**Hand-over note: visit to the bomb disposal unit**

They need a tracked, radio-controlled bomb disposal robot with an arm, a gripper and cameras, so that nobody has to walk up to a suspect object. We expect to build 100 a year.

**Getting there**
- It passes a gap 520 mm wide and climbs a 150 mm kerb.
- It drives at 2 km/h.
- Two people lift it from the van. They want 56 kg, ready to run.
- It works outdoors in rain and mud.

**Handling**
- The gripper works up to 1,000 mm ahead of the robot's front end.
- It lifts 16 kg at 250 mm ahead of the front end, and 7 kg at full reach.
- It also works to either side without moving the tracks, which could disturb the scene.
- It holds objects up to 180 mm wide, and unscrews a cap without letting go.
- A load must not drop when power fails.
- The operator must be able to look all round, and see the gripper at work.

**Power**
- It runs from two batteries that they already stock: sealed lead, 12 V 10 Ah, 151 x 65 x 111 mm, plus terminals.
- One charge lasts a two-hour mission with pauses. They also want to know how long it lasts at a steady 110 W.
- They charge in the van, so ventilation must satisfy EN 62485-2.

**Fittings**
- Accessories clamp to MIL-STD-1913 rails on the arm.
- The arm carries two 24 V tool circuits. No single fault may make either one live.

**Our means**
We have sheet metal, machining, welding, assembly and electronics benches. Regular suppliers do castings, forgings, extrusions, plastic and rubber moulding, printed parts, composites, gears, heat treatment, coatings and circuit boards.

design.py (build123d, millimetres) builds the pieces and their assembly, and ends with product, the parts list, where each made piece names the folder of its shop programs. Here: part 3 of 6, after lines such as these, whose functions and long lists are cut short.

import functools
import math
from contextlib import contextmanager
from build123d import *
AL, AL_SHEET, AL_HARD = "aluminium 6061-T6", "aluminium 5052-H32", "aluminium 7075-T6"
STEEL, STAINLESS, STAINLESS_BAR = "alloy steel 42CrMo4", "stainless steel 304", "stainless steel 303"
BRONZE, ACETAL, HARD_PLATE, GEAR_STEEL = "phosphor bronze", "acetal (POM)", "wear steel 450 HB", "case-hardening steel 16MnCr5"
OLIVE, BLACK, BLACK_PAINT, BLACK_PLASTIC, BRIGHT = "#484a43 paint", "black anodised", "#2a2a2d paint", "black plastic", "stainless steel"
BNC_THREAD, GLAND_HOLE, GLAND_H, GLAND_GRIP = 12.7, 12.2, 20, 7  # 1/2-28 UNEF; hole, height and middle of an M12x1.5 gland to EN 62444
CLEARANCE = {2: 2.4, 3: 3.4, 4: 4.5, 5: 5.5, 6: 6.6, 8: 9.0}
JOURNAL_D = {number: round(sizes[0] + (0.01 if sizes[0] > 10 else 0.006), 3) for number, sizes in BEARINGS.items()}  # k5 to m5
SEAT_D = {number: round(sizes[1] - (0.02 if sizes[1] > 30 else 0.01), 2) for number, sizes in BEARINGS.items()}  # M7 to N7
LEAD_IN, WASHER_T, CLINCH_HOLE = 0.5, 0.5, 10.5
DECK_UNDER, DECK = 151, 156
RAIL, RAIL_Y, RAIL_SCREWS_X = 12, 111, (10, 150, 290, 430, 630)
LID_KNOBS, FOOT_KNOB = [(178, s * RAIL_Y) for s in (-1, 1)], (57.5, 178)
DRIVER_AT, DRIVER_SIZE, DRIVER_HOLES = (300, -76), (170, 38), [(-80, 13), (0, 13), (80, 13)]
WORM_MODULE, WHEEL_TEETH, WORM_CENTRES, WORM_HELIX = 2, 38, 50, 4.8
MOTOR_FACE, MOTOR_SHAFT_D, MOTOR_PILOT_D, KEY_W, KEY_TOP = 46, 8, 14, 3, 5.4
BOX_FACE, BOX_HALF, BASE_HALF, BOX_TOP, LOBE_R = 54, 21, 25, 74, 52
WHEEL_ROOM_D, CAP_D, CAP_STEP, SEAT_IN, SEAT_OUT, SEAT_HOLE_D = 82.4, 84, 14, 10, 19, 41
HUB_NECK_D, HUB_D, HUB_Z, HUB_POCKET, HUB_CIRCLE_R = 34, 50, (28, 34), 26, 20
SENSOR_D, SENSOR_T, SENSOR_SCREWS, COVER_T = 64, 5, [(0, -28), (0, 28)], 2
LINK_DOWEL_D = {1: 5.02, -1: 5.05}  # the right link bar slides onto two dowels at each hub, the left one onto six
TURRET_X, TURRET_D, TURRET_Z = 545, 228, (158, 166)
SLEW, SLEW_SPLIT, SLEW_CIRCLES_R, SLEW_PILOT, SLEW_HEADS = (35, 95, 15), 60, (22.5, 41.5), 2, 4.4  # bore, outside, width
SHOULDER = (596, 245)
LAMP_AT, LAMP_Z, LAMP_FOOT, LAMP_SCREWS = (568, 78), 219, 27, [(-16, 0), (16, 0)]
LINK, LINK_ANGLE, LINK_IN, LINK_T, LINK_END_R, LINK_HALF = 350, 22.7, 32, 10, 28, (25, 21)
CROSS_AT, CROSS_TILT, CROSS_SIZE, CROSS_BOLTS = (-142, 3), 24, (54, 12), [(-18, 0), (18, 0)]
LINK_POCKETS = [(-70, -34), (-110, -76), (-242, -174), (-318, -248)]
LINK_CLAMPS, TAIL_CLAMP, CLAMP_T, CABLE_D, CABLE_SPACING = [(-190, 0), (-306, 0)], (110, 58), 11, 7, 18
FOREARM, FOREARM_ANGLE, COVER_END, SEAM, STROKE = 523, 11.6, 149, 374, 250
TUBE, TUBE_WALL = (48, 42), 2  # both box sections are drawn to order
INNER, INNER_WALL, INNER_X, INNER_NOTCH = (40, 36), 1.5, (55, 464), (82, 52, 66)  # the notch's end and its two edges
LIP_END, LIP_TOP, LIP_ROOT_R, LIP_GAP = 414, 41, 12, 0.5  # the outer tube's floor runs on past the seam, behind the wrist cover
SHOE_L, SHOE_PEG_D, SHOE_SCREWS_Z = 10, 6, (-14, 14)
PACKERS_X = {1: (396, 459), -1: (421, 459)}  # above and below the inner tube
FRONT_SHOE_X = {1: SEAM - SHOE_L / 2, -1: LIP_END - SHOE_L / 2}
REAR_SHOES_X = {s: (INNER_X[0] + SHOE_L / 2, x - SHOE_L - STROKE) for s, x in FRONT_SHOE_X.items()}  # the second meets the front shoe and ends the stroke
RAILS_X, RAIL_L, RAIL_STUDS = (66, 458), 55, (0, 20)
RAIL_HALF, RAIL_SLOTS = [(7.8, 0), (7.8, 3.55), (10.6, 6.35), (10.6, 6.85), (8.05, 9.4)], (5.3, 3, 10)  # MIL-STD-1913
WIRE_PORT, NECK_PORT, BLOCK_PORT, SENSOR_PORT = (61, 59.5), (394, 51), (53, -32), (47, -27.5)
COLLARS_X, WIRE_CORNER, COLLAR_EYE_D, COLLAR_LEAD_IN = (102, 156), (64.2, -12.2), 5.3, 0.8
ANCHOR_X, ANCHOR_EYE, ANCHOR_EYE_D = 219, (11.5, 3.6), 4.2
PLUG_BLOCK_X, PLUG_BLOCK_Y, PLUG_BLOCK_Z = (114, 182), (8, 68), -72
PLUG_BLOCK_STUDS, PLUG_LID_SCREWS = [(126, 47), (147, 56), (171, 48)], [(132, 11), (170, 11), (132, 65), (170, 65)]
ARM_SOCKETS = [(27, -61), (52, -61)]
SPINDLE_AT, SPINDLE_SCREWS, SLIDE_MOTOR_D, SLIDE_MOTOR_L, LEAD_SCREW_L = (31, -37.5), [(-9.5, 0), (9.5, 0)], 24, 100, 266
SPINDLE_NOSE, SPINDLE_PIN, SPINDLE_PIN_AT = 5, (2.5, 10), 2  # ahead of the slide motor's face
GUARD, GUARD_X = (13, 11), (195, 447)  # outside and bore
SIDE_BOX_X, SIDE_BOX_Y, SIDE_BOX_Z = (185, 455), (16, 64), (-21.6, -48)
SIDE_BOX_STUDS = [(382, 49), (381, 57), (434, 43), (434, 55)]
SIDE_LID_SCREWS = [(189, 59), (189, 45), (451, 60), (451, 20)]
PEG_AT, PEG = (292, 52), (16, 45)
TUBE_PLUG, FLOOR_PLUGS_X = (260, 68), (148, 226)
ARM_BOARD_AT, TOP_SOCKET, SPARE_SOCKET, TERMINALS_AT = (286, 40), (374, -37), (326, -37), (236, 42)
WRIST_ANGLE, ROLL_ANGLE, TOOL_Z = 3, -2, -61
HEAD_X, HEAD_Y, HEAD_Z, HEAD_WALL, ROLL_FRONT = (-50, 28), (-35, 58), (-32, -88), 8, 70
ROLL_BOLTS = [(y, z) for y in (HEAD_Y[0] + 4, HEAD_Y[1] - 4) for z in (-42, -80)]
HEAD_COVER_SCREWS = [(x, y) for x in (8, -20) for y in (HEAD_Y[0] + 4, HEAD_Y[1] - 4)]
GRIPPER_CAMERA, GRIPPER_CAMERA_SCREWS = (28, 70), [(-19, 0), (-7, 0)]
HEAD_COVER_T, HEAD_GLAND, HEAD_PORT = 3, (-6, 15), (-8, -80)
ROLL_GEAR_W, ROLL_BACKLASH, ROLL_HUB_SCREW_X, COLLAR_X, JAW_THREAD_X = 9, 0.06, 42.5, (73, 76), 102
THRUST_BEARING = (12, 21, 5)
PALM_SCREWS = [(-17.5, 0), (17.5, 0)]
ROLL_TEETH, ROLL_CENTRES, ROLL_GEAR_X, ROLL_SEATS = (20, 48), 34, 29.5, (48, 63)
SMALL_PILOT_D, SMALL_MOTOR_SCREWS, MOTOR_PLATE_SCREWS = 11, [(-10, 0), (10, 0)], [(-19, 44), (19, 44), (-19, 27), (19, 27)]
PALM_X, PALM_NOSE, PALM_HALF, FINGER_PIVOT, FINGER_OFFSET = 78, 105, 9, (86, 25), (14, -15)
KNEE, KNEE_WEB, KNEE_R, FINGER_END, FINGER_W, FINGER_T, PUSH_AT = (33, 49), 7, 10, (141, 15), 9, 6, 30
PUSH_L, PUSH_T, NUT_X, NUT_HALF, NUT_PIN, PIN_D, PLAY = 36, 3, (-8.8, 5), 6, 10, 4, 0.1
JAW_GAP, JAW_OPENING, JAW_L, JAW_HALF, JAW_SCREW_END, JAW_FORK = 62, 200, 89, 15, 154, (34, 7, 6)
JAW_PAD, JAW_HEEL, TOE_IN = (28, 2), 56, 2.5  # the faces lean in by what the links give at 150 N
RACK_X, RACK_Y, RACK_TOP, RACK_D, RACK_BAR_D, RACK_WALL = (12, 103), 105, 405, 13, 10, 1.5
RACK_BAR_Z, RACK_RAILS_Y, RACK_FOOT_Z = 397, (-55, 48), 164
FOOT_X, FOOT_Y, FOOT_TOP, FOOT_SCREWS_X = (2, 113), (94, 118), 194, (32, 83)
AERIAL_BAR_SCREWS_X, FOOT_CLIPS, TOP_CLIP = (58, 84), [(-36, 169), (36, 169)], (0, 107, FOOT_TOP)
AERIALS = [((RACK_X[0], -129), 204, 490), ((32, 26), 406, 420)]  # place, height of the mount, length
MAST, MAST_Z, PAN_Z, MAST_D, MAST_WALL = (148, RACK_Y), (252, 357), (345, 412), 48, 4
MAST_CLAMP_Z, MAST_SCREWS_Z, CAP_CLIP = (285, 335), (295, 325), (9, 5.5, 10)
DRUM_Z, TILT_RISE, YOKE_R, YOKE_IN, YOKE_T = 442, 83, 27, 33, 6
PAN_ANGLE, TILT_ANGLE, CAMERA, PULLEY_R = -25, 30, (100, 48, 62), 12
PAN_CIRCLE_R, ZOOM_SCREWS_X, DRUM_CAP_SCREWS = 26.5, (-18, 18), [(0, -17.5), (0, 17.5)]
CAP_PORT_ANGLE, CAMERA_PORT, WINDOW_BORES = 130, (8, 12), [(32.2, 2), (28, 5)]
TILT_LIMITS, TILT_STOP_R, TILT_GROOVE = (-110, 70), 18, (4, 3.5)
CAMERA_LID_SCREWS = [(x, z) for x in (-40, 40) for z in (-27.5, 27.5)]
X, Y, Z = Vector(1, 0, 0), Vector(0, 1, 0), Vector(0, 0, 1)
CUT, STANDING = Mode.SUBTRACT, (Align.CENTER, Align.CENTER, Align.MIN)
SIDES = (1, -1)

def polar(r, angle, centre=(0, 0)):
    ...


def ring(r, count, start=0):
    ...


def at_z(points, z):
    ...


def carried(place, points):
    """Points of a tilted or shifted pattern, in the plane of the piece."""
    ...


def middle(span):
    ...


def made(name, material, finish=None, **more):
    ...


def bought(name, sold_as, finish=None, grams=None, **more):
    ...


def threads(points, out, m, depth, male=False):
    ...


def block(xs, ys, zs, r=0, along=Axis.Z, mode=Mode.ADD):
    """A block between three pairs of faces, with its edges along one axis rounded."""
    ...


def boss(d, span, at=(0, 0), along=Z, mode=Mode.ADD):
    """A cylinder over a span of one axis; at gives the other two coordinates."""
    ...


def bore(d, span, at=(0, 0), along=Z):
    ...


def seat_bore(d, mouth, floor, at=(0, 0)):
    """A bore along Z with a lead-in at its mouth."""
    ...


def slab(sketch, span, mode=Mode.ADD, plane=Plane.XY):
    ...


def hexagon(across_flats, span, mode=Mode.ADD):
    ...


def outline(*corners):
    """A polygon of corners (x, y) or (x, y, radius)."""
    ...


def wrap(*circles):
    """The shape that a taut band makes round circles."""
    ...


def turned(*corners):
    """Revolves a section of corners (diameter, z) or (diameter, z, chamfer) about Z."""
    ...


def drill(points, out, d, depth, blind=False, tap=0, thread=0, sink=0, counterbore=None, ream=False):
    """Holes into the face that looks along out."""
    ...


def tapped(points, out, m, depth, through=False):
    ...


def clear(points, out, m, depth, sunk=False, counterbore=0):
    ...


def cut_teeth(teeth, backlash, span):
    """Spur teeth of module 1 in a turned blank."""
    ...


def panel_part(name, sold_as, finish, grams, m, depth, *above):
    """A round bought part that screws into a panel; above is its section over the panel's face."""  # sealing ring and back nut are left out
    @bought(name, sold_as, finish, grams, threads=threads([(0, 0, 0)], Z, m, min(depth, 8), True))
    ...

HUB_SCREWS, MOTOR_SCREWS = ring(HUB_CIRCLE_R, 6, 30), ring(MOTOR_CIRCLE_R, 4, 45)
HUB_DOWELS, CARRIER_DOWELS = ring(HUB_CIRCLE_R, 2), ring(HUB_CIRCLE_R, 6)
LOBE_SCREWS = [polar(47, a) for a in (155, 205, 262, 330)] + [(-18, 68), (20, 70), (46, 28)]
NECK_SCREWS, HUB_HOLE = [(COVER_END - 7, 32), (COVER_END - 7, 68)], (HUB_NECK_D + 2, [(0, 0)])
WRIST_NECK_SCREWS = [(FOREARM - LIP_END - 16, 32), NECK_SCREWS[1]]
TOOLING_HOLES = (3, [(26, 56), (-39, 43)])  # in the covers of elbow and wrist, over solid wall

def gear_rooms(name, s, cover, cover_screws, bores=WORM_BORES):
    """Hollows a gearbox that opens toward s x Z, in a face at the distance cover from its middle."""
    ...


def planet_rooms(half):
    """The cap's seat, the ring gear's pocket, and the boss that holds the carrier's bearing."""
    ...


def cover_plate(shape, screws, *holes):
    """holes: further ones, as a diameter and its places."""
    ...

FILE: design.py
@made("Lamp bracket", AL, BLACK)
def make_lamp_bracket():
    height = LAMP_Z - LAMP_FOOT - TURRET_Z[1]
    with BuildPart() as part:
        block((-23, 23), (-10, 10), (0, height), 3)
        tapped(at_z(LAMP_SCREWS, 0), -Z, 4, 8)
        drill([(0, 0, height)], Z, 10.1, height)
        for s in SIDES:
            tapped([(0, s * 10, height - 7)], Y * s, 4, 6, through=True)
    return part.part


@bought("Lamp", "LED driving lamp 24 V 10 W, bullet housing", "#2c2e36 paint", 160)
def make_lamp():
    with BuildPart() as part:
        with BuildSketch():
            with BuildLine():
                Spline((-44, 0), (-30, 14), (0, 23), (34, 25), tangents=((0, 1), (1, 0)))
                Polyline((34, 25), (36, 25), (36, 22), (33, 22), (33, 0), (-44, 0))
            make_face()
        revolve(axis=Axis.X)
        boss(14, (-LAMP_FOOT, -15))
        boss(10, (-LAMP_FOOT - 14, -LAMP_FOOT))
    return part.part


@bought("Drive camera", "sealed colour camera 24 V 2 W, 46 x 66", BLACK, 170)
def make_drive_camera():
    with BuildPart() as part:
        block((6, 26), (-23.5, 23.5), (-23.5, 23.5), 8, Axis.X)
        bore(40, (22, 26), along=X)
        revolve(outline((-36, 0), (-36, 16), (-26, 23, 6), (30, 23), (30, 20), (22, 20), (22, 10), (25, 9), (25, 0)), Axis.X)
        boss(14, (-LAMP_FOOT, -15))
        boss(10, (-LAMP_FOOT - 14, -LAMP_FOOT))
    return part.part


# ================================================================ lower link (the elbow lies along -X from the shoulder)
CROSS_PLACE = Pos(*CROSS_AT) * Rot(0, 0, CROSS_TILT)


def link_bar(s):
    inside, face, (wide, slim) = s * LINK_IN, s * (LINK_IN + LINK_T), LINK_HALF
    with BuildPart() as part:
        with BuildSketch(mode=Mode.PRIVATE) as shape:
            Polygon((0, wide), (-LINK, slim), (-LINK, -slim), (0, -wide), align=None)
            with Locations((0, 0), (-LINK, 0)):
                Circle(LINK_END_R)
            fillet([v for v in shape.vertices() if abs(v.Y) > 1], 12)
        slab(shape.sketch, (inside, face))
        for span in LINK_POCKETS:
            block(span, (-15, 15), (inside, inside + s * 4), 7, mode=CUT)
        for x in (0, -LINK):
            seat_bore(HUB_D + 0.06, inside, s * HUB_Z[1], (x, 0))
            clear(at_z(carried(Pos(x, 0), HUB_SCREWS), face), Z * s, 5, LINK_T, counterbore=4)
            drill(at_z(carried(Pos(x, 0), HUB_DOWELS if s > 0 else CARRIER_DOWELS), s * HUB_Z[1]), Z * -s, LINK_DOWEL_D[s], 5, blind=True, ream=True)
        clear(at_z(carried(CROSS_PLACE, CROSS_BOLTS), face), Z * s, 6, LINK_T)
        if s < 0:
            tapped(at_z(LINK_CLAMPS, face), -Z, 4, LINK_T - 4, through=True)
    return part.part


@made("Link bar right", AL_HARD, OLIVE)
def make_link_bar_right():
    return link_bar(1)


@made("Link bar left", AL_HARD, OLIVE)
def make_link_bar_left():
    return link_bar(-1)


@made("Cross piece", AL, OLIVE)
def make_cross_piece():
    length, t = CROSS_SIZE
    with BuildPart() as part:
        with BuildSketch(Plane.XZ):
            Rectangle(length, 2 * LINK_IN)
            SlotOverall(34, 18, rotation=90, mode=CUT)
            with GridLocations(length + 36, 1, 2, 1):
                Circle(22, mode=CUT)
        extrude(amount=t / 2, both=True)
        for s in SIDES:
            tapped(at_z(CROSS_BOLTS, s * LINK_IN), Z * s, 6, 12)
    return part.part


@made("Cable clamp", ACETAL, BLACK_PLASTIC)
def make_cable_clamp():
    with BuildPart() as part:
        block((-7, 7), (-18, 18), (0, CLAMP_T), 2)
        for s in SIDES:
            block((-8, 8), (s * (CABLE_SPACING - CABLE_D) / 2, s * (CABLE_SPACING + CABLE_D) / 2), (0, CABLE_D - 0.3), mode=CUT)  # squeezes the jacket
        clear([(0, 0, CLAMP_T)], Z, 4, CLAMP_T)
    return part.part


# ================================================================ forearm
def lobe_outline(end):
    """The side of the elbow and wrist housings: a round lobe under a neck that runs to end."""
    low = BOX_TOP - TUBE[0]
    lobe = wrap(((0, 0), LOBE_R), ((20, BOX_TOP - 20), 20), ((-20, BOX_TOP - 20), 20))
    with BuildSketch(mode=Mode.PRIVATE) as shape:
        add(lobe)
        with Locations((0, low)):
            Rectangle(end, TUBE[0], align=Align.MIN)
        fillet(shape.vertices().sort_by_distance((45, low, 0))[0], 4.5)
    return shape.sketch


@made("Elbow housing", AL, OLIVE)
def make_elbow_housing():
    with BuildPart() as part:
        slab(lobe_outline(BOX_FACE), (-BOX_HALF, BOX_HALF))
        gear_rooms("elbow", 1, BOX_HALF, LOBE_SCREWS)
        planet_rooms(BOX_HALF)
    return part.part


@made("Wrist housing", AL, OLIVE)
def make_wrist_housing():
    with BuildPart() as part:
        slab(lobe_outline(BOX_FACE), (-BOX_HALF, BOX_HALF))
        gear_rooms("wrist", -1, BOX_HALF, LOBE_SCREWS)
        seat_bore(CAP_D, -BOX_HALF, -CAP_STEP)
        seat_bore(SEAT_D["6906"], SEAT_IN, SEAT_OUT)
        bore(SEAT_HOLE_D, (0, BOX_HALF))
        tapped(at_z(SENSOR_SCREWS, BOX_HALF), Z, 3, 6)
    return part.part


@made("Elbow cover", AL_SHEET, OLIVE)
def make_elbow_cover():
    return cover_plate(lobe_outline(COVER_END), LOBE_SCREWS, (CLEARANCE[2], NECK_SCREWS), HUB_HOLE, TOOLING_HOLES)


@made("Wrist cover", AL_SHEET, OLIVE)
def make_wrist_cover():
    plate = cover_plate(lobe_outline(COVER_END - 0.5), LOBE_SCREWS, (CLEARANCE[2], WRIST_NECK_SCREWS), TOOLING_HOLES)
    with BuildPart() as part:
        add(plate)
        block((FOREARM - LIP_END - 2, COVER_END + 10), (10, LIP_TOP + LIP_ROOT_R), (COVER_T - LIP_GAP, COVER_T), 4, mode=CUT)  # clears the outer tube's lip
    return part.part


def box_tube(span, size, wall):
    for inset, mode in ((0, Mode.ADD), (wall, CUT)):
        high, wide = size[0] / 2 - inset, size[1] / 2 - inset
        block(span, (WORM_CENTRES - high, WORM_CENTRES + high), (-wide, wide), mode=mode)


def shoe_screws(stations, s, size):
    return [(x, WORM_CENTRES + s * size[0] / 2, z) for x in stations for z in SHOE_SCREWS_Z]

BLANKED_HOLES = [(at_z([TUBE_PLUG], BOX_HALF), Z), ([(x, BOX_TOP - TUBE[0], SHOE_SCREWS_Z[1]) for x in FLOOR_PLUGS_X], -Y)]


@made("Outer tube", AL, OLIVE)
def make_outer_tube():
    """Its lip carries the lower front shoe, 99 mm ahead of the rear shoes at full stroke."""
    with BuildPart() as part:
        box_tube((BOX_FACE, LIP_END), TUBE, TUBE_WALL)
        block((SEAM, LIP_END + 20), (LIP_TOP, BOX_TOP + 20), (-BOX_HALF, BOX_HALF), LIP_ROOT_R, mode=CUT)
        fillet(part.edges().filter_by(Axis.Z).group_by(Axis.X)[-1].group_by(Axis.Y)[-1], 4.5)
        for s in SIDES:
            clear(shoe_screws([FRONT_SHOE_X[s]], s, TUBE), Y * s, 3, TUBE_WALL)
        tapped(at_z(NECK_SCREWS, BOX_HALF), Z, 2, TUBE_WALL, through=True)
        drill(at_z(PLUG_BLOCK_STUDS, -BOX_HALF), -Z, 3, TUBE_WALL)
        drill([(RAILS_X[0] + x, BOX_TOP, 0) for x in RAIL_STUDS], Y, 3, TUBE_WALL)
        drill(at_z([WIRE_PORT], -BOX_HALF), -Z, 10, TUBE_WALL)
        for points, out in BLANKED_HOLES:
            drill(points, out, 3, TUBE_WALL)
    return part.part


@made("Wrist neck", AL, OLIVE)
def make_wrist_neck():
    with BuildPart() as part:
        box_tube((SEAM, FOREARM - BOX_FACE), TUBE, TUBE_WALL)
        block((SEAM - 10, LIP_END + LIP_GAP), (0, LIP_TOP + LIP_GAP), (-BOX_HALF, BOX_HALF), 4.5, mode=CUT)
        fillet(part.edges().filter_by(Axis.Z).group_by(Axis.X)[0].group_by(Axis.Y)[0], LIP_ROOT_R)
        for s in SIDES:
            clear(shoe_screws(PACKERS_X[s], s, TUBE), Y * s, 3, TUBE_WALL)
        tapped([(FOREARM - x, y, BOX_HALF) for x, y in WRIST_NECK_SCREWS], Z, 2, TUBE_WALL, through=True)
        drill(at_z(SIDE_BOX_STUDS, -BOX_HALF), -Z, 3, TUBE_WALL)
        drill([(RAILS_X[1] - x, BOX_TOP, 0) for x in RAIL_STUDS], Y, 3, TUBE_WALL)
        drill(at_z([NECK_PORT], -BOX_HALF), -Z, 12, TUBE_WALL)
    return part.part


@made("Inner tube", STAINLESS, BRIGHT)
def make_inner_tube():
    """An open notch with a rounded mouth passes the loom's port."""
    rear, (front, low, high) = INNER_X[0], INNER_NOTCH
    notch = outline((rear - 5, low - 2.2), (rear, low - 2.2), (rear, low, 2), (front, low, 4.5), (front, high, 4.5), (rear, high, 2), (rear, high + 2.2), (rear - 5, high + 2.2))
    with BuildPart() as part:
        box_tube(INNER_X, INNER, INNER_WALL)
        for s in SIDES:
            tapped(shoe_screws(PACKERS_X[s], s, INNER), Y * s, 3, INNER_WALL, through=True)
            drill([(x, WORM_CENTRES + s * INNER[0] / 2, 0) for x in REAR_SHOES_X[s]], Y * s, SHOE_PEG_D + 0.1, INNER_WALL)
        slab(notch, (-INNER[1] / 2, INNER_WALL - INNER[1] / 2), CUT)
        drill(at_z([NECK_PORT], -INNER[1] / 2), -Z, 12, INNER_WALL)
        drill([(ANCHOR_X, WORM_CENTRES - INNER[0] / 2, 0)], -Y, CLEARANCE[3], 2, sink=6.72)
    return part.part


def shoe(outer_play, inner_play):
    """A shallow channel between the two tubes, 0.2 narrower than the outer one, its floor sized to each lot of tube; it runs dry, so that no grit clings. Z points away from the inner tube's face."""
    wide, thick = TUBE[1] / 2 - TUBE_WALL - PLAY, (TUBE[0] - INNER[0]) / 2 - TUBE_WALL - outer_play
    block((-SHOE_L / 2, SHOE_L / 2), (-wide, wide), (-4, thick))
    block((-SHOE_L, SHOE_L), (-INNER[1] / 2 - inner_play, INNER[1] / 2 + inner_play), (-4, inner_play), mode=CUT)


@made("Rear shoe", ACETAL, BLACK_PLASTIC)
def make_rear_shoe():
    with BuildPart() as part:
        shoe(PLAY, 0)
        boss(SHOE_PEG_D, (-INNER_WALL, 0))
    return part.part


@made("Front shoe", BRONZE)
def make_front_shoe():
    with BuildPart() as part:
        shoe(0, PLAY)
        tapped([(0, z, 2) for z in SHOE_SCREWS_Z], Z, 3, 2, through=True)
    return part.part


@made("Tube packer", STAINLESS, BRIGHT)
def make_tube_packer():
    """Welded to the inner tube and tapped together with it, for 3.5 mm of thread."""
    with BuildPart() as part:
        shoe(0, 0)
        tapped([(0, z, 2) for z in SHOE_SCREWS_Z], Z, 3, 2, through=True)
    return part.part


@made("Wire collar", "PA6", BLACK_PLASTIC)
def make_wire_collar():
    """Bonded to the elbow motor with epoxy and threaded on the bench; it keeps the loom in a corner of the sliding tube, whose mouth rides over its chamfer."""
    eye = (-WIRE_CORNER[1], WIRE_CORNER[0] - WORM_CENTRES)
    with BuildPart() as part:
        slab(wrap(((0, 0), 16.2), (eye, 4)), (0, 5))
        chamfer(part.edges().group_by(Axis.Z)[-1], COLLAR_LEAD_IN)
        bore(30.1, (0, 5))
        drill(at_z([eye], 5), Z, COLLAR_EYE_D, 5)
    return part.part


@made("Wire anchor", ACETAL, BLACK_PLASTIC)
def make_wire_anchor():
    """The moving end of the loom's rolling loop is threaded through both eyes on the bench; one screw from outside then holds it in the sliding tube."""
    with BuildPart() as part:
        block((-6, 6), (-16.3, 16.3), (0, 7), 1)
        drill([(6, s * ANCHOR_EYE[0], ANCHOR_EYE[1]) for s in SIDES], X, ANCHOR_EYE_D, 12)
        drill([(0, 0, 0)], -Z, 2.5, 7, tap=3, thread=7, sink=4.2)
    return part.part


def rail_section():
    return RAIL_HALF + [(-y, z) for y, z in RAIL_HALF[::-1]]


@made("Accessory rail", AL, "aluminium")
def make_accessory_rail():
    """MIL-STD-1913; its studs and nuts end under the floor of the slots."""
    top, (width, depth, pitch) = RAIL_HALF[-1][1], RAIL_SLOTS
    with BuildPart() as part:
        slab(outline(*rail_section()), (-RAIL_L / 2, RAIL_L / 2), plane=Plane.YZ)
        with Locations((0, 0, top - depth / 2)), GridLocations(pitch, 1, 5, 1):
            Box(width, 30, depth, mode=CUT)
        drill([(x, 0, top) for x in RAIL_STUDS], Z, CLEARANCE[3], top, counterbore=(8.5, top - 3))
    return part.part


@made("Plug block", AL, BLACK)
def make_plug_block():
    (rear, front), (low, high) = PLUG_BLOCK_X, PLUG_BLOCK_Y
    with BuildPart() as part:
        block(PLUG_BLOCK_X, PLUG_BLOCK_Y, (PLUG_BLOCK_Z, -BOX_HALF), 2)
        block((rear + 6, front - 5), (low + 6, high - 6), (PLUG_BLOCK_Z, -BOX_HALF - COVER_T), 5.5, mode=CUT)
        clear(at_z(PLUG_BLOCK_STUDS, -BOX_HALF), Z, 3, COVER_T)
        tapped(at_z(PLUG_LID_SCREWS, PLUG_BLOCK_Z), -Z, 3, 6)
        tapped([(rear, y, z) for y, z in ARM_SOCKETS], -X, 16, 8, through=True)
        drill([(rear, *BLOCK_PORT)], -X, 8, 6)
        drill([(rear, *SPINDLE_AT)], -X, SLIDE_MOTOR_D + 0.5, 8)  # the slide motor's tail is sealed in here and lies behind the plugs
        drill([(front, *SPINDLE_AT)], X, 11, 5)
        clear([(front, SPINDLE_AT[0] + y, SPINDLE_AT[1] + z) for y, z in SPINDLE_SCREWS], X, 3, 5, sunk=True)
    return part.part


@made("Plug block lid", AL_SHEET, BLACK)
def make_plug_block_lid():
    with BuildPart() as part:
        block(PLUG_BLOCK_X, PLUG_BLOCK_Y, (0, COVER_T), 2)
        clear(at_z(PLUG_LID_SCREWS, COVER_T), Z, 3, COVER_T)
    return part.part


SLIDE_MOTOR = "planetary DC gear motor 24 V 30 W, 19:1, in a sealed case 24 x 100: thrust bearing with cross-drilled spindle socket and gearhead 42 long, motor 22 x 47, encoder 11 long"
LEAD_SCREW = "lead screw Tr10x2, PTFE-coated to run dry, with flanged bronze nut and wiper, end turned to 6 mm and cross-drilled"


@bought("Slide motor", SLIDE_MOTOR, "#303236 paint", 210, threads=threads(at_z(SPINDLE_SCREWS, 0), Z, 3, 6))
def make_slide_motor():
    with BuildPart() as part:
        turned((0, -SLIDE_MOTOR_L), (SLIDE_MOTOR_D, -SLIDE_MOTOR_L, 1), (SLIDE_MOTOR_D, 0, 0.3), (10, 0), (10, -12), (0, -12))
        drill(at_z(SPINDLE_SCREWS, 0), Z, 3, 6)
    return part.part


@bought("Slide motor shaft", SLIDE_MOTOR, "steel", 5)
def make_slide_motor_shaft():
    """A cross pin carries the lead screw's torque both ways, and its pull; the bore in the plug block's wall keeps the pin in."""
    with BuildPart() as part:
        turned((0, -12), (10, -12), (10, SPINDLE_NOSE), (6, SPINDLE_NOSE), (6, SPINDLE_NOSE - 11), (0, SPINDLE_NOSE - 11))
        drill([(5, 0, SPINDLE_PIN_AT)], X, *SPINDLE_PIN, ream=True)
    return part.part


@bought("Lead screw", LEAD_SCREW, BRIGHT, 140, threads=[{"male": True, "d": 10, "pitch": 2, "from": (0, 0, SPINDLE_NOSE), "to": (0, 0, LEAD_SCREW_L)}])
def make_lead_screw():
    with BuildPart() as part:
        turned((0, SPINDLE_NOSE - 9), (5.98, SPINDLE_NOSE - 9, LEAD_IN), (5.98, SPINDLE_NOSE), (10, SPINDLE_NOSE), (10, LEAD_SCREW_L, 1), (0, LEAD_SCREW_L))
        drill([(5, 0, SPINDLE_PIN_AT)], X, *SPINDLE_PIN, ream=True)
    return part.part


@bought("Lead nut", LEAD_SCREW, "bronze", 15, threads=threads([(0, 0, 0)], Z, 16, 12, True) + [{"male": False, "d": 10, "pitch": 2, "from": (0, 0, 2), "to": (0, 0, SIDE_BOX_X[0] - GUARD_X[0])}])
def make_lead_nut():
    with BuildPart() as part:
        boss(16, (-12, 0))
        boss(14.6, (-18, -12))
        hexagon(18, (0, 2))
        bore(10, (-18, 2))
        bore(GUARD[0] + 0.1, (-18, SIDE_BOX_X[0] - GUARD_X[0]))
    return part.part


@made("Screw guard", "PA6", BLACK_PLASTIC)
def make_screw_guard():
    """The lead screw draws back into this closed tube, apart from the board and its wires."""
    with BuildPart() as part:
        boss(GUARD[0], GUARD_X)
        bore(GUARD[1], GUARD_X)
    return part.part


@bought("Guard plug", "flat nylon sealing plug for an 11 mm bore", BLACK_PLASTIC, material="PA6")
def make_guard_plug():
    with BuildPart() as part:
        turned((0, -3), (GUARD[1], -3, LEAD_IN), (GUARD[1], 0), (GUARD[0], 0), (GUARD[0], 1), (0, 1))
    return part.part


ARM_BOARD_PLACE = Pos(*ARM_BOARD_AT, -26.5) * Rot(0, 180, 0)


@made("Side box", AL, OLIVE)
def make_side_box():
    (rear, front), (low, high), (inside, rim) = SIDE_BOX_X, SIDE_BOX_Y, SIDE_BOX_Z
    posts, floor = carried(ARM_BOARD_PLACE, DRIVER_HOLES), inside - 2
    with BuildPart() as part:
        block(SIDE_BOX_X, SIDE_BOX_Y, SIDE_BOX_Z, 3)
        pad = outline((SEAM + 2, high), (SEAM + 2, LIP_TOP + 2, LIP_ROOT_R - 2), (LIP_END + 2, LIP_TOP + 2, 5), (LIP_END + 2, low), (front - 4, low), (front - 4, high))
        slab(pad, (inside, -BOX_HALF))
        room = outline((rear + 8, low + 3, 4), (front - 10, low + 3, 4), (front - 3, low + 10, 4), (front - 3, high - 10, 4), (front - 10, high - 3, 4), (rear + 8, high - 3, 4))
        slab(room, (floor, rim), CUT)
        for x, y in posts:
            slab(outline((x - 12, high), (x - 12, high - 3), (x - 4, high - 3, 4), (x - 4, y - 4, 3), (x + 4, y - 4, 3), (x + 4, high - 3, 4), (x + 12, high - 3), (x + 12, high)), (floor, ARM_BOARD_PLACE.position.Z))
        tapped(at_z(posts, inside), Z, 3, inside - ARM_BOARD_PLACE.position.Z, through=True)
        tapped(at_z(SIDE_LID_SCREWS, rim), -Z, 3, 6)
        clear(at_z(SIDE_BOX_STUDS, -BOX_HALF), Z, 3, -BOX_HALF - floor)
        drill(at_z([NECK_PORT], -BOX_HALF), Z, 12, -BOX_HALF - floor)
        tapped([(rear, *SPINDLE_AT)], -X, 16, 8, through=True)
        drill([(front, *SENSOR_PORT)], X, 5, 3)
        tapped([(x, high, z) for x, z in (TOP_SOCKET, SPARE_SOCKET)], Y, 12, 3, through=True)
    return part.part


TERMINAL_SCREWS = carried(Pos(*TERMINALS_AT), [(-33, 8), (33, 8)])


@made("Side lid", AL_SHEET, OLIVE)
def make_side_lid():
    with BuildPart() as part:
        block(SIDE_BOX_X, SIDE_BOX_Y, (0, COVER_T), 3)
        block((TERMINALS_AT[0] - 26, TERMINALS_AT[0] + 26), (TERMINALS_AT[1] - 4, TERMINALS_AT[1] + 10), (0, COVER_T), 3, mode=CUT)
        clear(at_z(SIDE_LID_SCREWS + TERMINAL_SCREWS, COVER_T), Z, 3, COVER_T)
        clear(at_z([PEG_AT], COVER_T), Z, 4, COVER_T)
    return part.part


@made("Accessory peg", AL, BLACK)
def make_accessory_peg():
    with BuildPart() as part:
        turned((0, 0), (PEG[0], 0, LEAD_IN), (*PEG, 1.5), (0, PEG[1]))
        tapped([(0, 0, 0)], -Z, 4, 11.5)
    return part.part


@bought("Blanking plug", "domed push-in blanking plug for a 3 mm hole in 2 mm", BLACK_PLASTIC, material="PA6")
def make_blanking_plug():
    with BuildPart() as part:
        turned((0, -1.8), (3.12, -1.8, 0.3), (3.12, 0), (5.6, 0), (5.6, 0.5), (3, 1.5), (0, 1.5))
    return part.part


@bought("Tool terminals", "four-way push terminal block 24 V 5 A", "#b3261e plastic", 25, threads=threads([(-33, 8, 0), (33, 8, 0)], -Z, 3, 4))
def make_tool_terminals():
    with BuildPart() as part:
        block((-38, 38), (-15, 15), (0, 4), 4)
        block((-38, 38), (-15, 15), (4, 6), 4)
        block((-36, 36), (-13, 13), (4, 6), 2, mode=CUT)
        with Locations((0, 0, 7)), GridLocations(15, 1, 4, 1):
            Box(11, 20, 6)
            with Locations((0, 5, 1)):
                Box(4, 3, 4, mode=CUT)
        drill([(-33, 8, 0), (33, 8, 0)], -Z, 3, 4)
    return part.part


# ================================================================ head and gripper
def head_outline(inset=0, front=HEAD_X[1]):
    rear, low, high = HEAD_X[0] + inset / 2, HEAD_Y[0] + inset, HEAD_Y[1] - inset
    return outline((rear, low, 30 - inset), (front, low), (front, high), (rear, high, 30 - 2 * inset))


@made("Head housing", AL, BLACK)
def make_head_housing():
    inside, rim = HEAD_Z
    with BuildPart() as part:
        slab(head_outline(), HEAD_Z)
        slab(head_outline(HEAD_WALL, HEAD_X[1] + 1), (inside - 6, rim), CUT)
        seat_bore(HUB_D + 0.06, inside, -HUB_Z[1])
        clear(at_z(HUB_SCREWS, inside - 6), -Z, 5, 6, sunk=True)
        tapped(at_z(HEAD_COVER_SCREWS, rim), -Z, 3, 7)
        tapped([(HEAD_X[1], y, z) for y, z in ROLL_BOLTS], X, 4, 11)
        drill([(HEAD_PORT[0], HEAD_Y[1], HEAD_PORT[1])], Y, 6, HEAD_WALL)
    return part.part


@made("Head cover", AL_SHEET, BLACK_PAINT)
def make_head_cover():
    (rear, front), (low, high), top = HEAD_X, HEAD_Y, GRIPPER_CAMERA[1] + 10
    shape = outline((rear, low, 30), (front, low), (front, top, 4), (0, top, 4), (0, high, 4), (rear, high, 30))
    with BuildPart() as part:
        slab(shape, (0, HEAD_COVER_T))
        clear(at_z(HEAD_COVER_SCREWS + carried(Pos(*GRIPPER_CAMERA), GRIPPER_CAMERA_SCREWS), 0), -Z, 3, HEAD_COVER_T)
        drill(at_z([HEAD_GLAND], 0), -Z, GLAND_HOLE, HEAD_COVER_T)
    return part.part


@bought("Gripper camera", "sealed colour camera with two LEDs 24 V 3 W, 48 x 30 x 34", OLIVE, 80, threads=threads(at_z(GRIPPER_CAMERA_SCREWS, 0), -Z, 3, 7))
def make_gripper_camera():
    with BuildPart() as part:
        block((-24, 24), (-11.5, 11.5), (0, 34), 3, Axis.X)
        for d, z in ((14, 17), (5, 5.5), (5, 28.5)):
            bore(d, (22, 24), (0, z), X)
        drill(at_z(GRIPPER_CAMERA_SCREWS, 0), -Z, 3, 7)
    return part.part


@made("Roll housing", AL, BLACK)
def make_roll_housing():
    """Z is the tool's axis, Y up."""
    rear, (first, second), half = HEAD_X[1], ROLL_SEATS, HEAD_Z[0] - TOOL_Z
    with BuildPart() as part:
        block((-half, half), HEAD_Y, (rear, ROLL_FRONT - 10), 3)
        boss(48, (ROLL_FRONT - 10, ROLL_FRONT))
        bore(52, (rear, first - 1))
        bore(26, (rear, first - 1), (0, ROLL_CENTRES))
        seat_bore(SEAT_D["6805"], first - 1, first + 7)
        seat_bore(SEAT_D["6805"], ROLL_FRONT, second)
        bore(33, (rear, ROLL_FRONT))
        clear([(TOOL_Z - z, y, ROLL_FRONT - 10) for y, z in ROLL_BOLTS], Z, 4, ROLL_FRONT - 10 - rear)
        tapped(at_z(MOTOR_PLATE_SCREWS, rear), -Z, 3, 7)
        for a in (ROLL_ANGLE, ROLL_ANGLE + 180):  # ways in for the gear's set screws
            drill([(*polar(half + 3, a), ROLL_HUB_SCREW_X)], Vector(*polar(1, a)), 4.5, 7)
    return part.part


@made("Motor plate", AL)
def make_motor_plate():
    with BuildPart() as part:
        block((-22.5, 22.5), (-18, 49), (-4, 0), 3)
        for y in (0, ROLL_CENTRES):
            drill([(0, y, 0)], Z, SMALL_PILOT_D + 0.1, 4)
            clear(at_z(carried(Pos(0, y), SMALL_MOTOR_SCREWS), 0), Z, 3, 4, sunk=True)
        clear(at_z(MOTOR_PLATE_SCREWS, 0), Z, 3, 4)
    return part.part


@made("Roll spindle", STAINLESS_BAR)
def make_roll_spindle():
    room, floor = THRUST_BEARING[1] + 0.1, COLLAR_X[0] - THRUST_BEARING[2]
    with BuildPart() as part:
        turned((14, ROLL_GEAR_X), (JOURNAL_D["6805"], ROLL_GEAR_X, LEAD_IN), (JOURNAL_D["6805"], ROLL_FRONT), (28, ROLL_FRONT), (28, ROLL_FRONT + 1),
               (46, ROLL_FRONT + 1, LEAD_IN), (46, PALM_X, LEAD_IN), (room, PALM_X), (room, floor), (14, floor))
        tapped(at_z(PALM_SCREWS, PALM_X), Z, 5, PALM_X - ROLL_FRONT - 1, through=True)
        for s in SIDES:
            drill([(s * 12.5, 0, ROLL_HUB_SCREW_X)], X * s, 4.1, 6.5)
    return part.part


def spur_gear(teeth, hole, sides, *hub, keyed=False):
    back, hub_d = ROLL_GEAR_X + ROLL_GEAR_W, hub[0][0]
    with BuildPart() as part:
        turned((hole, ROLL_GEAR_X), (teeth + 2, ROLL_GEAR_X), (teeth + 2, back), (hub_d, back), *hub, (hole, hub[-1][1]))
        cut_teeth(teeth, ROLL_BACKLASH, (ROLL_GEAR_X, back))
        if keyed:
            block((0, KEY_TOP), (-KEY_W / 2, KEY_W / 2), (ROLL_GEAR_X, hub[-1][1]), mode=CUT)
        for s in sides:
            tapped([(s * hub_d / 2, 0, ROLL_HUB_SCREW_X)], X * s, 4, (hub_d - hole) / 2 + 1, through=True)
    return part.part


@made("Roll gear", STEEL, "steel")
def make_roll_gear():
    return spur_gear(ROLL_TEETH[1], 25.03, SIDES, (35, ROLL_SEATS[0] - 1.5), (28.5, ROLL_SEATS[0] - 1.5), (28.5, ROLL_SEATS[0]))


@made("Roll pinion", STEEL, "steel")
def make_roll_pinion():
    """The key carries the torque; the set screw only keeps it on the shaft."""
    return spur_gear(ROLL_TEETH[0], MOTOR_SHAFT_D, [-1], (16, ROLL_SEATS[0] - 2), keyed=True)


@made("Jaw screw", STAINLESS_BAR, BRIGHT, threads=threads([(0, 0, JAW_SCREW_END)], Z, 8, JAW_SCREW_END - JAW_THREAD_X, True))
def make_jaw_screw():
    with BuildPart() as part:
        turned((0, ROLL_GEAR_X), (THRUST_BEARING[0] - 0.02, ROLL_GEAR_X, LEAD_IN), (THRUST_BEARING[0] - 0.02, COLLAR_X[0]), (19, COLLAR_X[0]), (19, COLLAR_X[1]),
               (8, COLLAR_X[1]), (8, JAW_SCREW_END, 1), (0, JAW_SCREW_END))
        block((-2.03, 2.03), (-8, 8), (ROLL_GEAR_X, ROLL_GEAR_X + 8), mode=CUT)  # takes the motor's tang
    return part.part


def thrust_race(name, play):
    inside, outside, height = THRUST_BEARING

    @bought(f"Thrust bearing {name} ring", f"thrust ball bearing F12-21M {inside}x{outside}x{height}", "steel", 3)
    def make():
        with BuildPart() as part:
            turned((inside + play, 0), (outside - 0.2 + play, 0), (outside - 0.2 + play, height / 2), (inside + play, height / 2))
        return part.part
    return make


THRUST_RACES = thrust_race("housing", 0.2), thrust_race("shaft", 0)


@made("Thrust washer", BRONZE)
def make_thrust_washer():
    """Guides the jaw screw and takes its thrust when the jaws open."""
    with BuildPart() as part:
        turned((8.1, 0), (THRUST_BEARING[1], 0), (THRUST_BEARING[1], 1.9), (8.1, 1.9))
    return part.part


INNER_PIVOT = (FINGER_PIVOT[0] + FINGER_OFFSET[0], FINGER_PIVOT[1] + FINGER_OFFSET[1])
KNEE_ANGLE = math.degrees(math.atan2(KNEE[1], KNEE[0]))
JAW_FACE = -FINGER_PIVOT[1] - FINGER_END[1]
PAD_PLACE = Pos(JAW_L, JAW_FACE + JAW_PAD[1]) * Rot(0, 0, -TOE_IN)


@made("Gripper base", AL_HARD, BLACK)
def make_gripper_base():
    half = [(PALM_X, 31, 3), (90, 31, 3), (PALM_NOSE, 13, 4)]
    with BuildPart() as part:
        slab(outline(*half, *[(x, -y, r) for x, y, r in half[::-1]]), (-PALM_HALF, PALM_HALF))
        drill([(x, s * y, PALM_HALF) for x, y in (FINGER_PIVOT, INNER_PIVOT) for s in SIDES], Z, PIN_D, 2 * PALM_HALF, ream=True)
        drill([(PALM_NOSE, 0, 0)], X, 8.5, PALM_NOSE - PALM_X)
        for y, _ in PALM_SCREWS:
            clear([(PALM_NOSE, y, 0)], X, 5, PALM_NOSE - PALM_X, counterbore=PALM_NOSE - PALM_X - 6)
    return part.part


def finger_link(s):
    """The short leg widens toward the knee, on the side away from its neighbour. The inside of the knee is rounded."""
    r, web = FINGER_W / 2, tuple(Vector(KNEE) + (Vector(FINGER_END) - Vector(KNEE)).normalized() * s * KNEE_WEB)[:2]
    legs = [wrap(*((p, r) for p in ((0, 0), web, KNEE)[::s])), wrap((FINGER_END, r), (KNEE, r))]
    with BuildPart() as part:
        with BuildSketch() as shape:
            add(legs)
            fillet(shape.vertices().sort_by_distance(Vector(FINGER_END) / 2)[0], KNEE_R)
        extrude(amount=FINGER_T / 2, both=True)
        drill(at_z([(0, 0), FINGER_END] + [polar(PUSH_AT, KNEE_ANGLE)] * (s > 0), FINGER_T / 2), Z, PIN_D, FINGER_T, ream=True)
    return part.part


@made("Finger link", HARD_PLATE, "blackened steel")
def make_finger_link():
    return finger_link(1)


@made("Outer finger link", HARD_PLATE, "blackened steel")
def make_outer_finger_link():
    return finger_link(-1)


@made("Push link", AL_HARD, BLACK)
def make_push_link():
    with BuildPart() as part:
        slab(wrap(((0, 0), FINGER_W / 2), ((PUSH_L, 0), FINGER_W / 2)), (-PUSH_T / 2, PUSH_T / 2))
        drill(at_z([(0, 0), (PUSH_L, 0)], PUSH_T / 2), Z, PIN_D, PUSH_T, ream=True)
    return part.part


@made("Jaw nut", BRONZE, threads=threads([(NUT_X[1], 0, 0)], X, 8, NUT_X[1] - NUT_X[0]))
def make_jaw_nut():
    """Lands on the gripper base when the jaws are wide open."""
    with BuildPart() as part:
        block(NUT_X, (-NUT_PIN - 5, NUT_PIN + 5), (-NUT_HALF, NUT_HALF), 3)
        drill([(0, s * NUT_PIN, NUT_HALF) for s in SIDES], Z, PIN_D, 2 * NUT_HALF, ream=True)
        tapped([(NUT_X[1], 0, 0)], X, 8, NUT_X[1] - NUT_X[0], through=True)
    return part.part


@made("Jaw", AL_HARD, BLACK)
def make_jaw():
    """Two curved prongs on a root that lies between the finger links."""
    heel, = carried(PAD_PLACE, [(JAW_HEEL - JAW_L, 0)])
    shape = outline((-9, 6, 5), (10, 6, 8), (44, -14, 30), (62, JAW_FACE + 10, 20), (JAW_L, JAW_FACE + 6, 2), (JAW_L, JAW_FACE + JAW_PAD[1]), (*heel, 8), (38, -26, 14), (10, -24, 6))
    with BuildPart() as part:
        slab(shape, (-JAW_HALF, JAW_HALF))
        for s in SIDES:
            block((-20, 24), (-50, 20), (s * PALM_HALF, s * JAW_HALF), mode=CUT)
        root, half, r = JAW_FORK
        block((root, JAW_L + 20), (-60, 20), (-half, half), r, Axis.Y, CUT)
        drill(at_z([(0, 0), FINGER_OFFSET], PALM_HALF), Z, PIN_D, 2 * PALM_HALF, ream=True)
    return part.part


@made("Jaw pad", "rubber NBR", "black rubber")
def make_jaw_pad():
    """At a friction of 0.6 the four pads hold 320 N."""
    half = (JAW_HALF - JAW_FORK[1]) / 2
    with BuildPart() as part:
        block((-JAW_PAD[0], 0), (-half, half), (0, JAW_PAD[1]), 1)
    return part.part


def clevis_pin(grip):
    shank = PIN_D - 0.04
    with BuildPart() as part:
        turned((0, 1.5), (7, 1.5, 0.4), (7, 0), (shank, 0), (shank, -grip), (3.2, -grip), (3.2, -grip - 0.65), (shank, -grip - 0.65), (shank, -grip - 2, 0.3), (0, -grip - 2))
    return part.part


FINGER_GRIP, NUT_GRIP = 2 * (PALM_HALF + FINGER_T + 3 * PLAY), 2 * (NUT_HALF + PUSH_T + 2 * PLAY)


@bought("Finger pin", f"hardened hinge pin 4 mm, head to clip groove {FINGER_GRIP:g}", "blackened steel", 3)
def make_finger_pin():
    return clevis_pin(FINGER_GRIP)


@bought("Nut pin", f"hardened hinge pin 4 mm, head to clip groove {NUT_GRIP:g}", "blackened steel", 2)
def make_nut_pin():
    return clevis_pin(NUT_GRIP)


# ================================================================ rack, antennas and mast camera
@made("Rack foot", AL, "#37383b paint")
def make_rack_foot():
    """Symmetric about its middle, so that one piece serves both sides."""
    mid, (inside, outside) = middle(FOOT_X), FOOT_Y
    with BuildPart() as part:
        block((FOOT_X[0] - mid, FOOT_X[1] - mid), FOOT_Y, (DECK, FOOT_TOP), 3)
        for x in RACK_X:
            bore(RACK_D + 0.3, (RACK_FOOT_Z, FOOT_TOP), (x - mid, RACK_Y))
        clear([(x - mid, RAIL_Y, FOOT_TOP) for x in FOOT_SCREWS_X], Z, 5, FOOT_TOP - DECK, counterbore=16)
        clear([(0, outside, FOOT_KNOB[1])], Y, 5, outside - inside)
        tapped([(x, outside, z) for x, z in FOOT_CLIPS], Y, 3, 6.5)
        tapped([TOP_CLIP], Z, 3, 6.5)
        tapped([(x - mid, outside, FOOT_KNOB[1]) for x in RACK_X], Y, 5, outside - RACK_Y - 5, through=True)
    return part.part


def rack_post(keyed):
    with BuildPart() as part:
        boss(RACK_D, (RACK_FOOT_Z, RACK_TOP))
        bore(RACK_D - 2 * RACK_WALL, (RACK_FOOT_Z, RACK_TOP))
        if keyed:  # the mast clamp's screw passes this wall and bears on the other
            drill([(-RACK_D / 2, 0, middle(MAST_CLAMP_Z))], -X, 5.1, 3)
    return part.part


@made("Rack post", STAINLESS, BLACK_PAINT)
def make_rack_post():
    return rack_post(False)


@made("Mast post", STAINLESS, BLACK_PAINT)
def make_mast_post():
    return rack_post(True)


def rack_bar(span, onto):
    """A tube whose ends are coped to lie against two tubes that stand span apart."""
    half = span / 2 - 0.35 * onto
    with BuildPart() as part:
        boss(RACK_BAR_D, (-half, half))
        bore(RACK_BAR_D - 2 * RACK_WALL, (-half, half))
        for s in SIDES:
            bore(onto, (-onto, onto), (0, s * span / 2), Y)
    return part.part


@made("Rack cross bar", STAINLESS, BLACK_PAINT)
def make_rack_cross_bar():
    return rack_bar(2 * RACK_Y, RACK_D)


@made("Rack rail", STAINLESS, BLACK_PAINT)
def make_rack_rail():
    return rack_bar(RACK_X[1] - RACK_X[0], RACK_BAR_D)


@bought("Tube cap", "ribbed tube plug 13 mm", BLACK_PLASTIC, 1, material="LDPE")
def make_tube_cap():  # its ribs are left out
    with BuildPart() as part:
        turned((0, -6), (10.08, -6, 0.5), (10.08, 0), (RACK_D, 0), (RACK_D, 3, 1), (0, 3))
    return part.part


@made("Aerial bracket", AL, BLACK)
def make_aerial_bracket():
    """Slides down the rear right post onto the foot; its flat lets the battery lid pass."""
    reach = -RACK_Y - AERIALS[0][0][1]
    with BuildPart() as part:
        slab(wrap(((0, 0), 12), ((0, -reach), 14)), (0, 10))
        block((-12, 12), (RACK_Y - FOOT_Y[0] - 1, 12), (0, 10), mode=CUT)
        drill([(0, 0, 10)], Z, RACK_D + 0.2, 10)
        tapped([(0, -reach, 10)], Z, 12, 10, through=True)
        tapped([(-12.3, 0, 5)], -X, 4, 7, through=True)
    return part.part


@made("Aerial bar", AL, BLACK)
def make_aerial_bar():
    """Hooks over the left rail, where two set screws pinch it."""
    (x, y), top, _ = AERIALS[1]
    rail = RACK_RAILS_Y[1]
    with BuildPart() as part:
        block((RACK_X[0] + 9, RACK_X[1] - 9), (y - 11, rail + 10), (RACK_BAR_Z - 5, top), 3)
        block(RACK_X, (rail - RACK_BAR_D / 2 - 0.2, rail + RACK_BAR_D / 2), (RACK_BAR_Z - 5, RACK_BAR_Z + RACK_BAR_D / 2), mode=CUT)
        block((x + 12, RACK_X[1] + 10), (y - 30, rail - 14), (RACK_BAR_Z - 5, top), 6, mode=CUT)
        tapped([(x, y, top)], Z, 12, top - RACK_BAR_Z + 5, through=True)
        tapped([(at, rail - 14, RACK_BAR_Z) for at in AERIAL_BAR_SCREWS_X], -Y, 5, 9, through=True)
    return part.part


def aerial(name, length):
    return panel_part(name, f"glass-fibre antenna 2.4 GHz 50 ohm, {length} mm", "#232326 plastic", round(length / 4), 12, 18,
                      (22, 0), (22, 14, 1), (16, 14), (16, 24), (20, 24), (20, 50), (18, 52), (17, length, 1.5))


make_data_aerial, make_video_aerial = aerial("Data antenna", AERIALS[0][2]), aerial("Video antenna", AERIALS[1][2])


@made("Mast clamp", AL, BLACK)
def make_mast_clamp():
    """About the mast's axis: a saddle for the mast and a bore for the rack's post."""
    post = RACK_X[1] - MAST[0]
    with BuildPart() as part:
        block((post - 13, -15), (-12, 12), MAST_CLAMP_Z, 3)
        bore(MAST_D, MAST_CLAMP_Z)
        drill([(post, 0, MAST_CLAMP_Z[1])], Z, RACK_D + 0.2, MAST_CLAMP_Z[1] - MAST_CLAMP_Z[0])
        clear([(post - 13, 0, z) for z in MAST_SCREWS_Z], -X, 4, 14 - post - MAST_D / 2, counterbore=9 - post - MAST_D / 2)
        tapped([(post - 13, 0, middle(MAST_CLAMP_Z))], -X, 5, 8, through=True)
    return part.part

MAST_RIM = [Vector(*polar(1, a)) for a in (60, 180, 300)]


@made("Mast tube", AL, BLACK)
def make_mast_tube():
    with BuildPart() as part:
        boss(MAST_D, MAST_Z)
        bore(MAST_D - 2 * MAST_WALL, MAST_Z)
        tapped([(-MAST_D / 2, 0, z) for z in MAST_SCREWS_Z], -X, 4, MAST_WALL + 0.5, through=True)
        for out in MAST_RIM:
            clear([out * (MAST_D / 2) + Z * (MAST_Z[0] + 5)], out, 3, MAST_WALL + 0.5)
    return part.part


@made("Mast cap", AL, BLACK)
def make_mast_cap():
    spigot = MAST_D - 2 * MAST_WALL - 0.3
    with BuildPart() as part:
        turned((0, -4), (MAST_D, -4, 1), (MAST_D, 0), (spigot, 0), (spigot, 10, LEAD_IN), (0, 10))
        tapped([(0, 0, -4)], -Z, 12, 14, through=True)
        tapped([CAP_CLIP], Z, 3, 6.5)
        for out in MAST_RIM:
            tapped([out * (spigot / 2) + Z * 5], out, 3, 6.5)
    return part.part


@made("Pan housing", AL, BLACK)
def make_pan_housing():
    low, top = PAN_Z
    with BuildPart() as part:
        turned((MAST_D + 0.2, low, LEAD_IN), (62, low, 1), (62, top - 22), (74, top - 22, 1), (74, top, 1), (62.2, top), (62.2, top - 6), (42.2, top - 6), (42.2, MAST_Z[1]), (MAST_D + 0.2, MAST_Z[1]))
        tapped(at_z(ring(PAN_CIRCLE_R, 4, 45), top - 6), Z, 3, 8)
        for out in MAST_RIM:
            tapped([out * 31 + Z * (low + 6)], out, 5, 8, through=True)
    return part.part


PAN_MOTOR = "hollow-shaft DC gear motor 24 V 5 W, 600:1, self-locking, slip clutch, limit switches for one turn, sealed output bearing"


@bought("Pan motor", PAN_MOTOR, BLACK, 210)
def make_pan_motor():
    with BuildPart() as part:
        turned((10, -50), (42, -50, 1), (42, -6), (62, -6), (62, 0), (16, 0), (16, -20), (10, -20))
        clear(at_z(ring(PAN_CIRCLE_R, 4, 45), 0), Z, 3, 6, sunk=True)
    return part.part


@bought("Pan motor shaft", PAN_MOTOR, "steel", 30)
def make_pan_motor_shaft():
    with BuildPart() as part:
        turned((10, -20), (16, -20), (16, 10, 0.5), (10, 10))
        block((7.5, 9), (-8, 8), (1, 10), mode=CUT)
    return part.part


DRUM_SCREWS = [polar(22.5, a) for a in (30, 150, 235, 305)]
BELT_COVER_SCREWS, DRUM_FOOT = [(-5, 44), (5, 44)], PAN_Z[1] + 1 - DRUM_Z


@made("Yoke drum", AL, BLACK)
def make_yoke_drum():
    with BuildPart() as part:
        slab(wrap(((0, 0), YOKE_R - 1), ((-17, DRUM_FOOT + 3), 3), ((17, DRUM_FOOT + 3), 3)), (-YOKE_IN, YOKE_IN))
        bore(38, (-YOKE_IN, YOKE_IN))
        drill([(0, DRUM_FOOT, 0)], -Y, 16.02, 13, ream=True)
        tapped([(23, DRUM_FOOT + 5, 0)], X, 4, 16, through=True)
        for s in SIDES:
            tapped(at_z(DRUM_SCREWS, s * YOKE_IN), Z * s, 3, 7.5)
    return part.part


def yoke_outline(inset=0):
    return wrap(((0, 0), YOKE_R - inset), ((0, TILT_RISE), YOKE_R - inset))


def yoke_plate(driven):
    with BuildPart() as part:
        slab(yoke_outline(), (0, YOKE_T))
        seat_bore(SEAT_D["688"], 0, 5, (0, TILT_RISE))
        if driven:
            bore(13, (0, YOKE_T), (0, TILT_RISE))
        else:
            bore(13, (0, 5.2), (0, TILT_RISE))
            width, depth = TILT_GROOVE
            slack = math.degrees((width - 3) / 2 / TILT_STOP_R)
            with BuildSketch():  # the camera's stop pin runs in it
                with BuildLine(mode=Mode.PRIVATE):
                    arc = CenterArc((0, TILT_RISE), TILT_STOP_R, TILT_LIMITS[0] - 90 + slack, TILT_LIMITS[1] - TILT_LIMITS[0] - 2 * slack)
                SlotArc(arc, width)
            extrude(amount=depth, mode=CUT)
        drill([(0, 0, YOKE_T)], Z, SMALL_PILOT_D + 0.1 if driven else 12, YOKE_T)
        clear(at_z(DRUM_SCREWS + SMALL_MOTOR_SCREWS * driven, YOKE_T), Z, 3, YOKE_T, sunk=True)
        tapped(at_z(BELT_COVER_SCREWS + DRUM_CAP_SCREWS * (not driven), YOKE_T), Z, 3, YOKE_T, through=True)
    return part.part


@made("Yoke plate right", AL, BLACK)
def make_yoke_plate_right():
    return yoke_plate(False)


@made("Yoke plate left", AL, BLACK)
def make_yoke_plate_left():
    return yoke_plate(True)


@made("Belt cover", AL, BLACK)
def make_belt_cover():
    with BuildPart() as part:
        slab(yoke_outline(), (0, 15))
        slab(yoke_outline(3), (0, 13), CUT)
        slab(wrap(*((p, 4.5) for p in BELT_COVER_SCREWS)), (0, 13))
        clear(at_z(BELT_COVER_SCREWS, 15), Z, 3, 15)
    return part.part


@made("Drum cap", AL, BLACK)
def make_drum_cap():
    with BuildPart() as part:
        turned((28, 0), (46, 0), (46, 14, 2), (0, 14), (0, 11), (28, 11))
        clear(at_z(DRUM_CAP_SCREWS, 14), Z, 3, 14, counterbore=3.5)
        drill([Vector(*polar(23, CAP_PORT_ANGLE), 6)], Vector(*polar(1, CAP_PORT_ANGLE)), 5, 10)
    return part.part


@made("Camera housing", AL, BLACK)
def make_camera_housing():
    length, height, width = (v / 2 for v in CAMERA)
    with BuildPart() as part:
        block((-length, length), (-height, height), (-width, width), 3, Axis.Y)
        block((3 - length, length - 4), (3 - height, height), (7 - width, width - 7), 6, Axis.Y, CUT)
        for d, depth in WINDOW_BORES:
            bore(d, (length - depth, length), along=X)
        for s in SIDES:
            drill([(0, 0, s * width)], Z * s, 8, 7, ream=True)
        drill([(0, -TILT_STOP_R, width)], Z, 3, 7, ream=True)
        tapped([(x, height, z) for x, z in CAMERA_LID_SCREWS], Y, 3, 6)
        clear([(x, -height, 0) for x in ZOOM_SCREWS_X], -Y, 3, 3, sunk=True)
        drill([(-length, *CAMERA_PORT)], -X, 5, 3)
    return part.part


@made("Rain cover", AL_SHEET, BLACK_PAINT)
def make_rain_cover():
    length, width = CAMERA[0] / 2, CAMERA[2] / 2
    return cover_plate(outline((-length, -width, 3), (length, -width, 3), (length, width, 3), (-length, width, 3)), CAMERA_LID_SCREWS)


@bought("Zoom camera", "colour zoom block camera 24 V 4 W, zoom and focus by RS-485", BLACK, 190, threads=threads([(x, -21, 0) for x in ZOOM_SCREWS_X], -Y, 3, 6))
def make_zoom_camera():
    with BuildPart() as part:
        block((-30, 32), (-21, 20), (-20, 20))
        boss(30, (32, 44), along=X)
        drill([(x, -21, 0) for x in ZOOM_SCREWS_X], -Y, 3, 6)
    return part.part


@bought("Camera window", "polycarbonate window 32 x 2", "clear", 2, material="PC")
def make_camera_window():
    with BuildPart() as part:
        boss(32, (0, 2))
    return part.part


def trunnion(*end):
    face = CAMERA[2] / 2
    with BuildPart() as part:
        turned((0, face - 7), (8.03, face - 7, LEAD_IN), (8.03, face), (10, face), (10, YOKE_IN), (JOURNAL_D["688"], YOKE_IN), *end, (0, end[-1][1]))
    return part.part


@made("Idle trunnion", STAINLESS_BAR)
def make_idle_trunnion():
    return trunnion((JOURNAL_D["688"], YOKE_IN + 4.8, LEAD_IN))


@made("Drive trunnion", STAINLESS_BAR)
def make_drive_trunnion():
    return trunnion((JOURNAL_D["688"], YOKE_IN + YOKE_T + 1, 0.3), (6, YOKE_IN + YOKE_T + 1), (6, YOKE_IN + 18, LEAD_IN))


@bought("Tilt pulley", "timing pulley GT2, 38 teeth, bore 6", "aluminium", 10, threads=threads([(8, 0, 9)], X, 3, 5))
def make_tilt_pulley():
    with BuildPart() as part:
        turned((6, 0), (2 * PULLEY_R + 3, 0), (2 * PULLEY_R + 3, 0.7), (2 * PULLEY_R, 0.7), (2 * PULLEY_R, 7), (16, 7), (16, 11.5), (6, 11.5))
        drill([(8, 0, 9)], X, 3, 6)
    return part.part


@bought("Tilt belt", "timing belt GT2 242 x 6", "black rubber", 3, material="rubber")
def make_tilt_belt():
    with BuildPart() as part:
        slab(yoke_outline(YOKE_R - PULLEY_R - 1.2), (0, 6))
        slab(yoke_outline(YOKE_R - PULLEY_R), (0, 6), CUT)
    return part.part


# ================================================================ places, bodies, joints and the order of assembly
SIDE, OVER = Rot(90, 0, 0), Rot(180, 0, 0)  # a side view stood up; a piece turned over for the other side
HULL = Location()
TURRET = Pos(TURRET_X, 0, 0)
TURRET_BOX = Plane((TURRET_X, 0, DECK_UNDER - SLEW[2] + SLEW_PILOT - BASE_HALF), x_dir=-X, z_dir=-Z).location
SHOULDER_BOX = Pos(SHOULDER[0], 0, SHOULDER[1]) * SIDE * Rot(0, 0, 180)
LOWER = SHOULDER_BOX * Rot(0, 0, 180 - LINK_ANGLE)
ARM = LOWER * Pos(-LINK, 0) * Rot(0, 0, LINK_ANGLE + FOREARM_ANGLE)
WRIST_BOX = ARM * Pos(FOREARM, 0) * Rot(0, 180, 0)
HEAD = ARM * Pos(FOREARM, 0) * Rot(0, 0, WRIST_ANGLE)
TOOL = HEAD * Pos(0, 0, TOOL_Z) * Rot(0, 90, 0)
SPINDLE = TOOL * Rot(0, 0, ROLL_ANGLE)
GRIPPER = HEAD * Pos(0, 0, TOOL_Z) * Rot(ROLL_ANGLE - 90, 0, 0)
PAN = Pos(*MAST) * Rot(0, 0, PAN_ANGLE)
YOKE = PAN * Pos(0, 0, DRUM_Z) * SIDE
CAMERA_HEAD = YOKE * Pos(0, TILT_RISE) * Rot(0, 0, TILT_ANGLE)
TRACKS = {"right": (1, (60, 95, 38, -14), 4), "left": (-1, (40, 0, 15, 130), 3)}  # outer side, turn of each wheel, teeth that the sprocket is turned

PLACES, BODIES, ORDER = {}, {"hull": []}, [[]]
JOINS, JOINTS, STOPS, COUPLES, LOOPS, DRIVES, HARNESSES = [], [], [], [], [], [], []


def spot(frame, *point):
    return (frame * Pos(*point)).position


def way(frame, direction):
    return spot(frame, *direction) - frame.position


def flip(s):
    return HULL if s > 0 else OVER


def place_of(copy):
    name, number = copy.rsplit("-", 1)
    return PLACES[name][int(number) - 1]


def new_copy(make, body, place):
    PLACES.setdefault(make.piece, []).append(place)
    name = f"{make.piece}-{len(PLACES[make.piece])}"
    BODIES.setdefault(body, []).append(name)
    return name


def step(names, direction, travel, **how):
    ORDER[-1].append({"put": names, "from": direction, "travel": travel, **how} if ORDER[-1] else {"put": names})
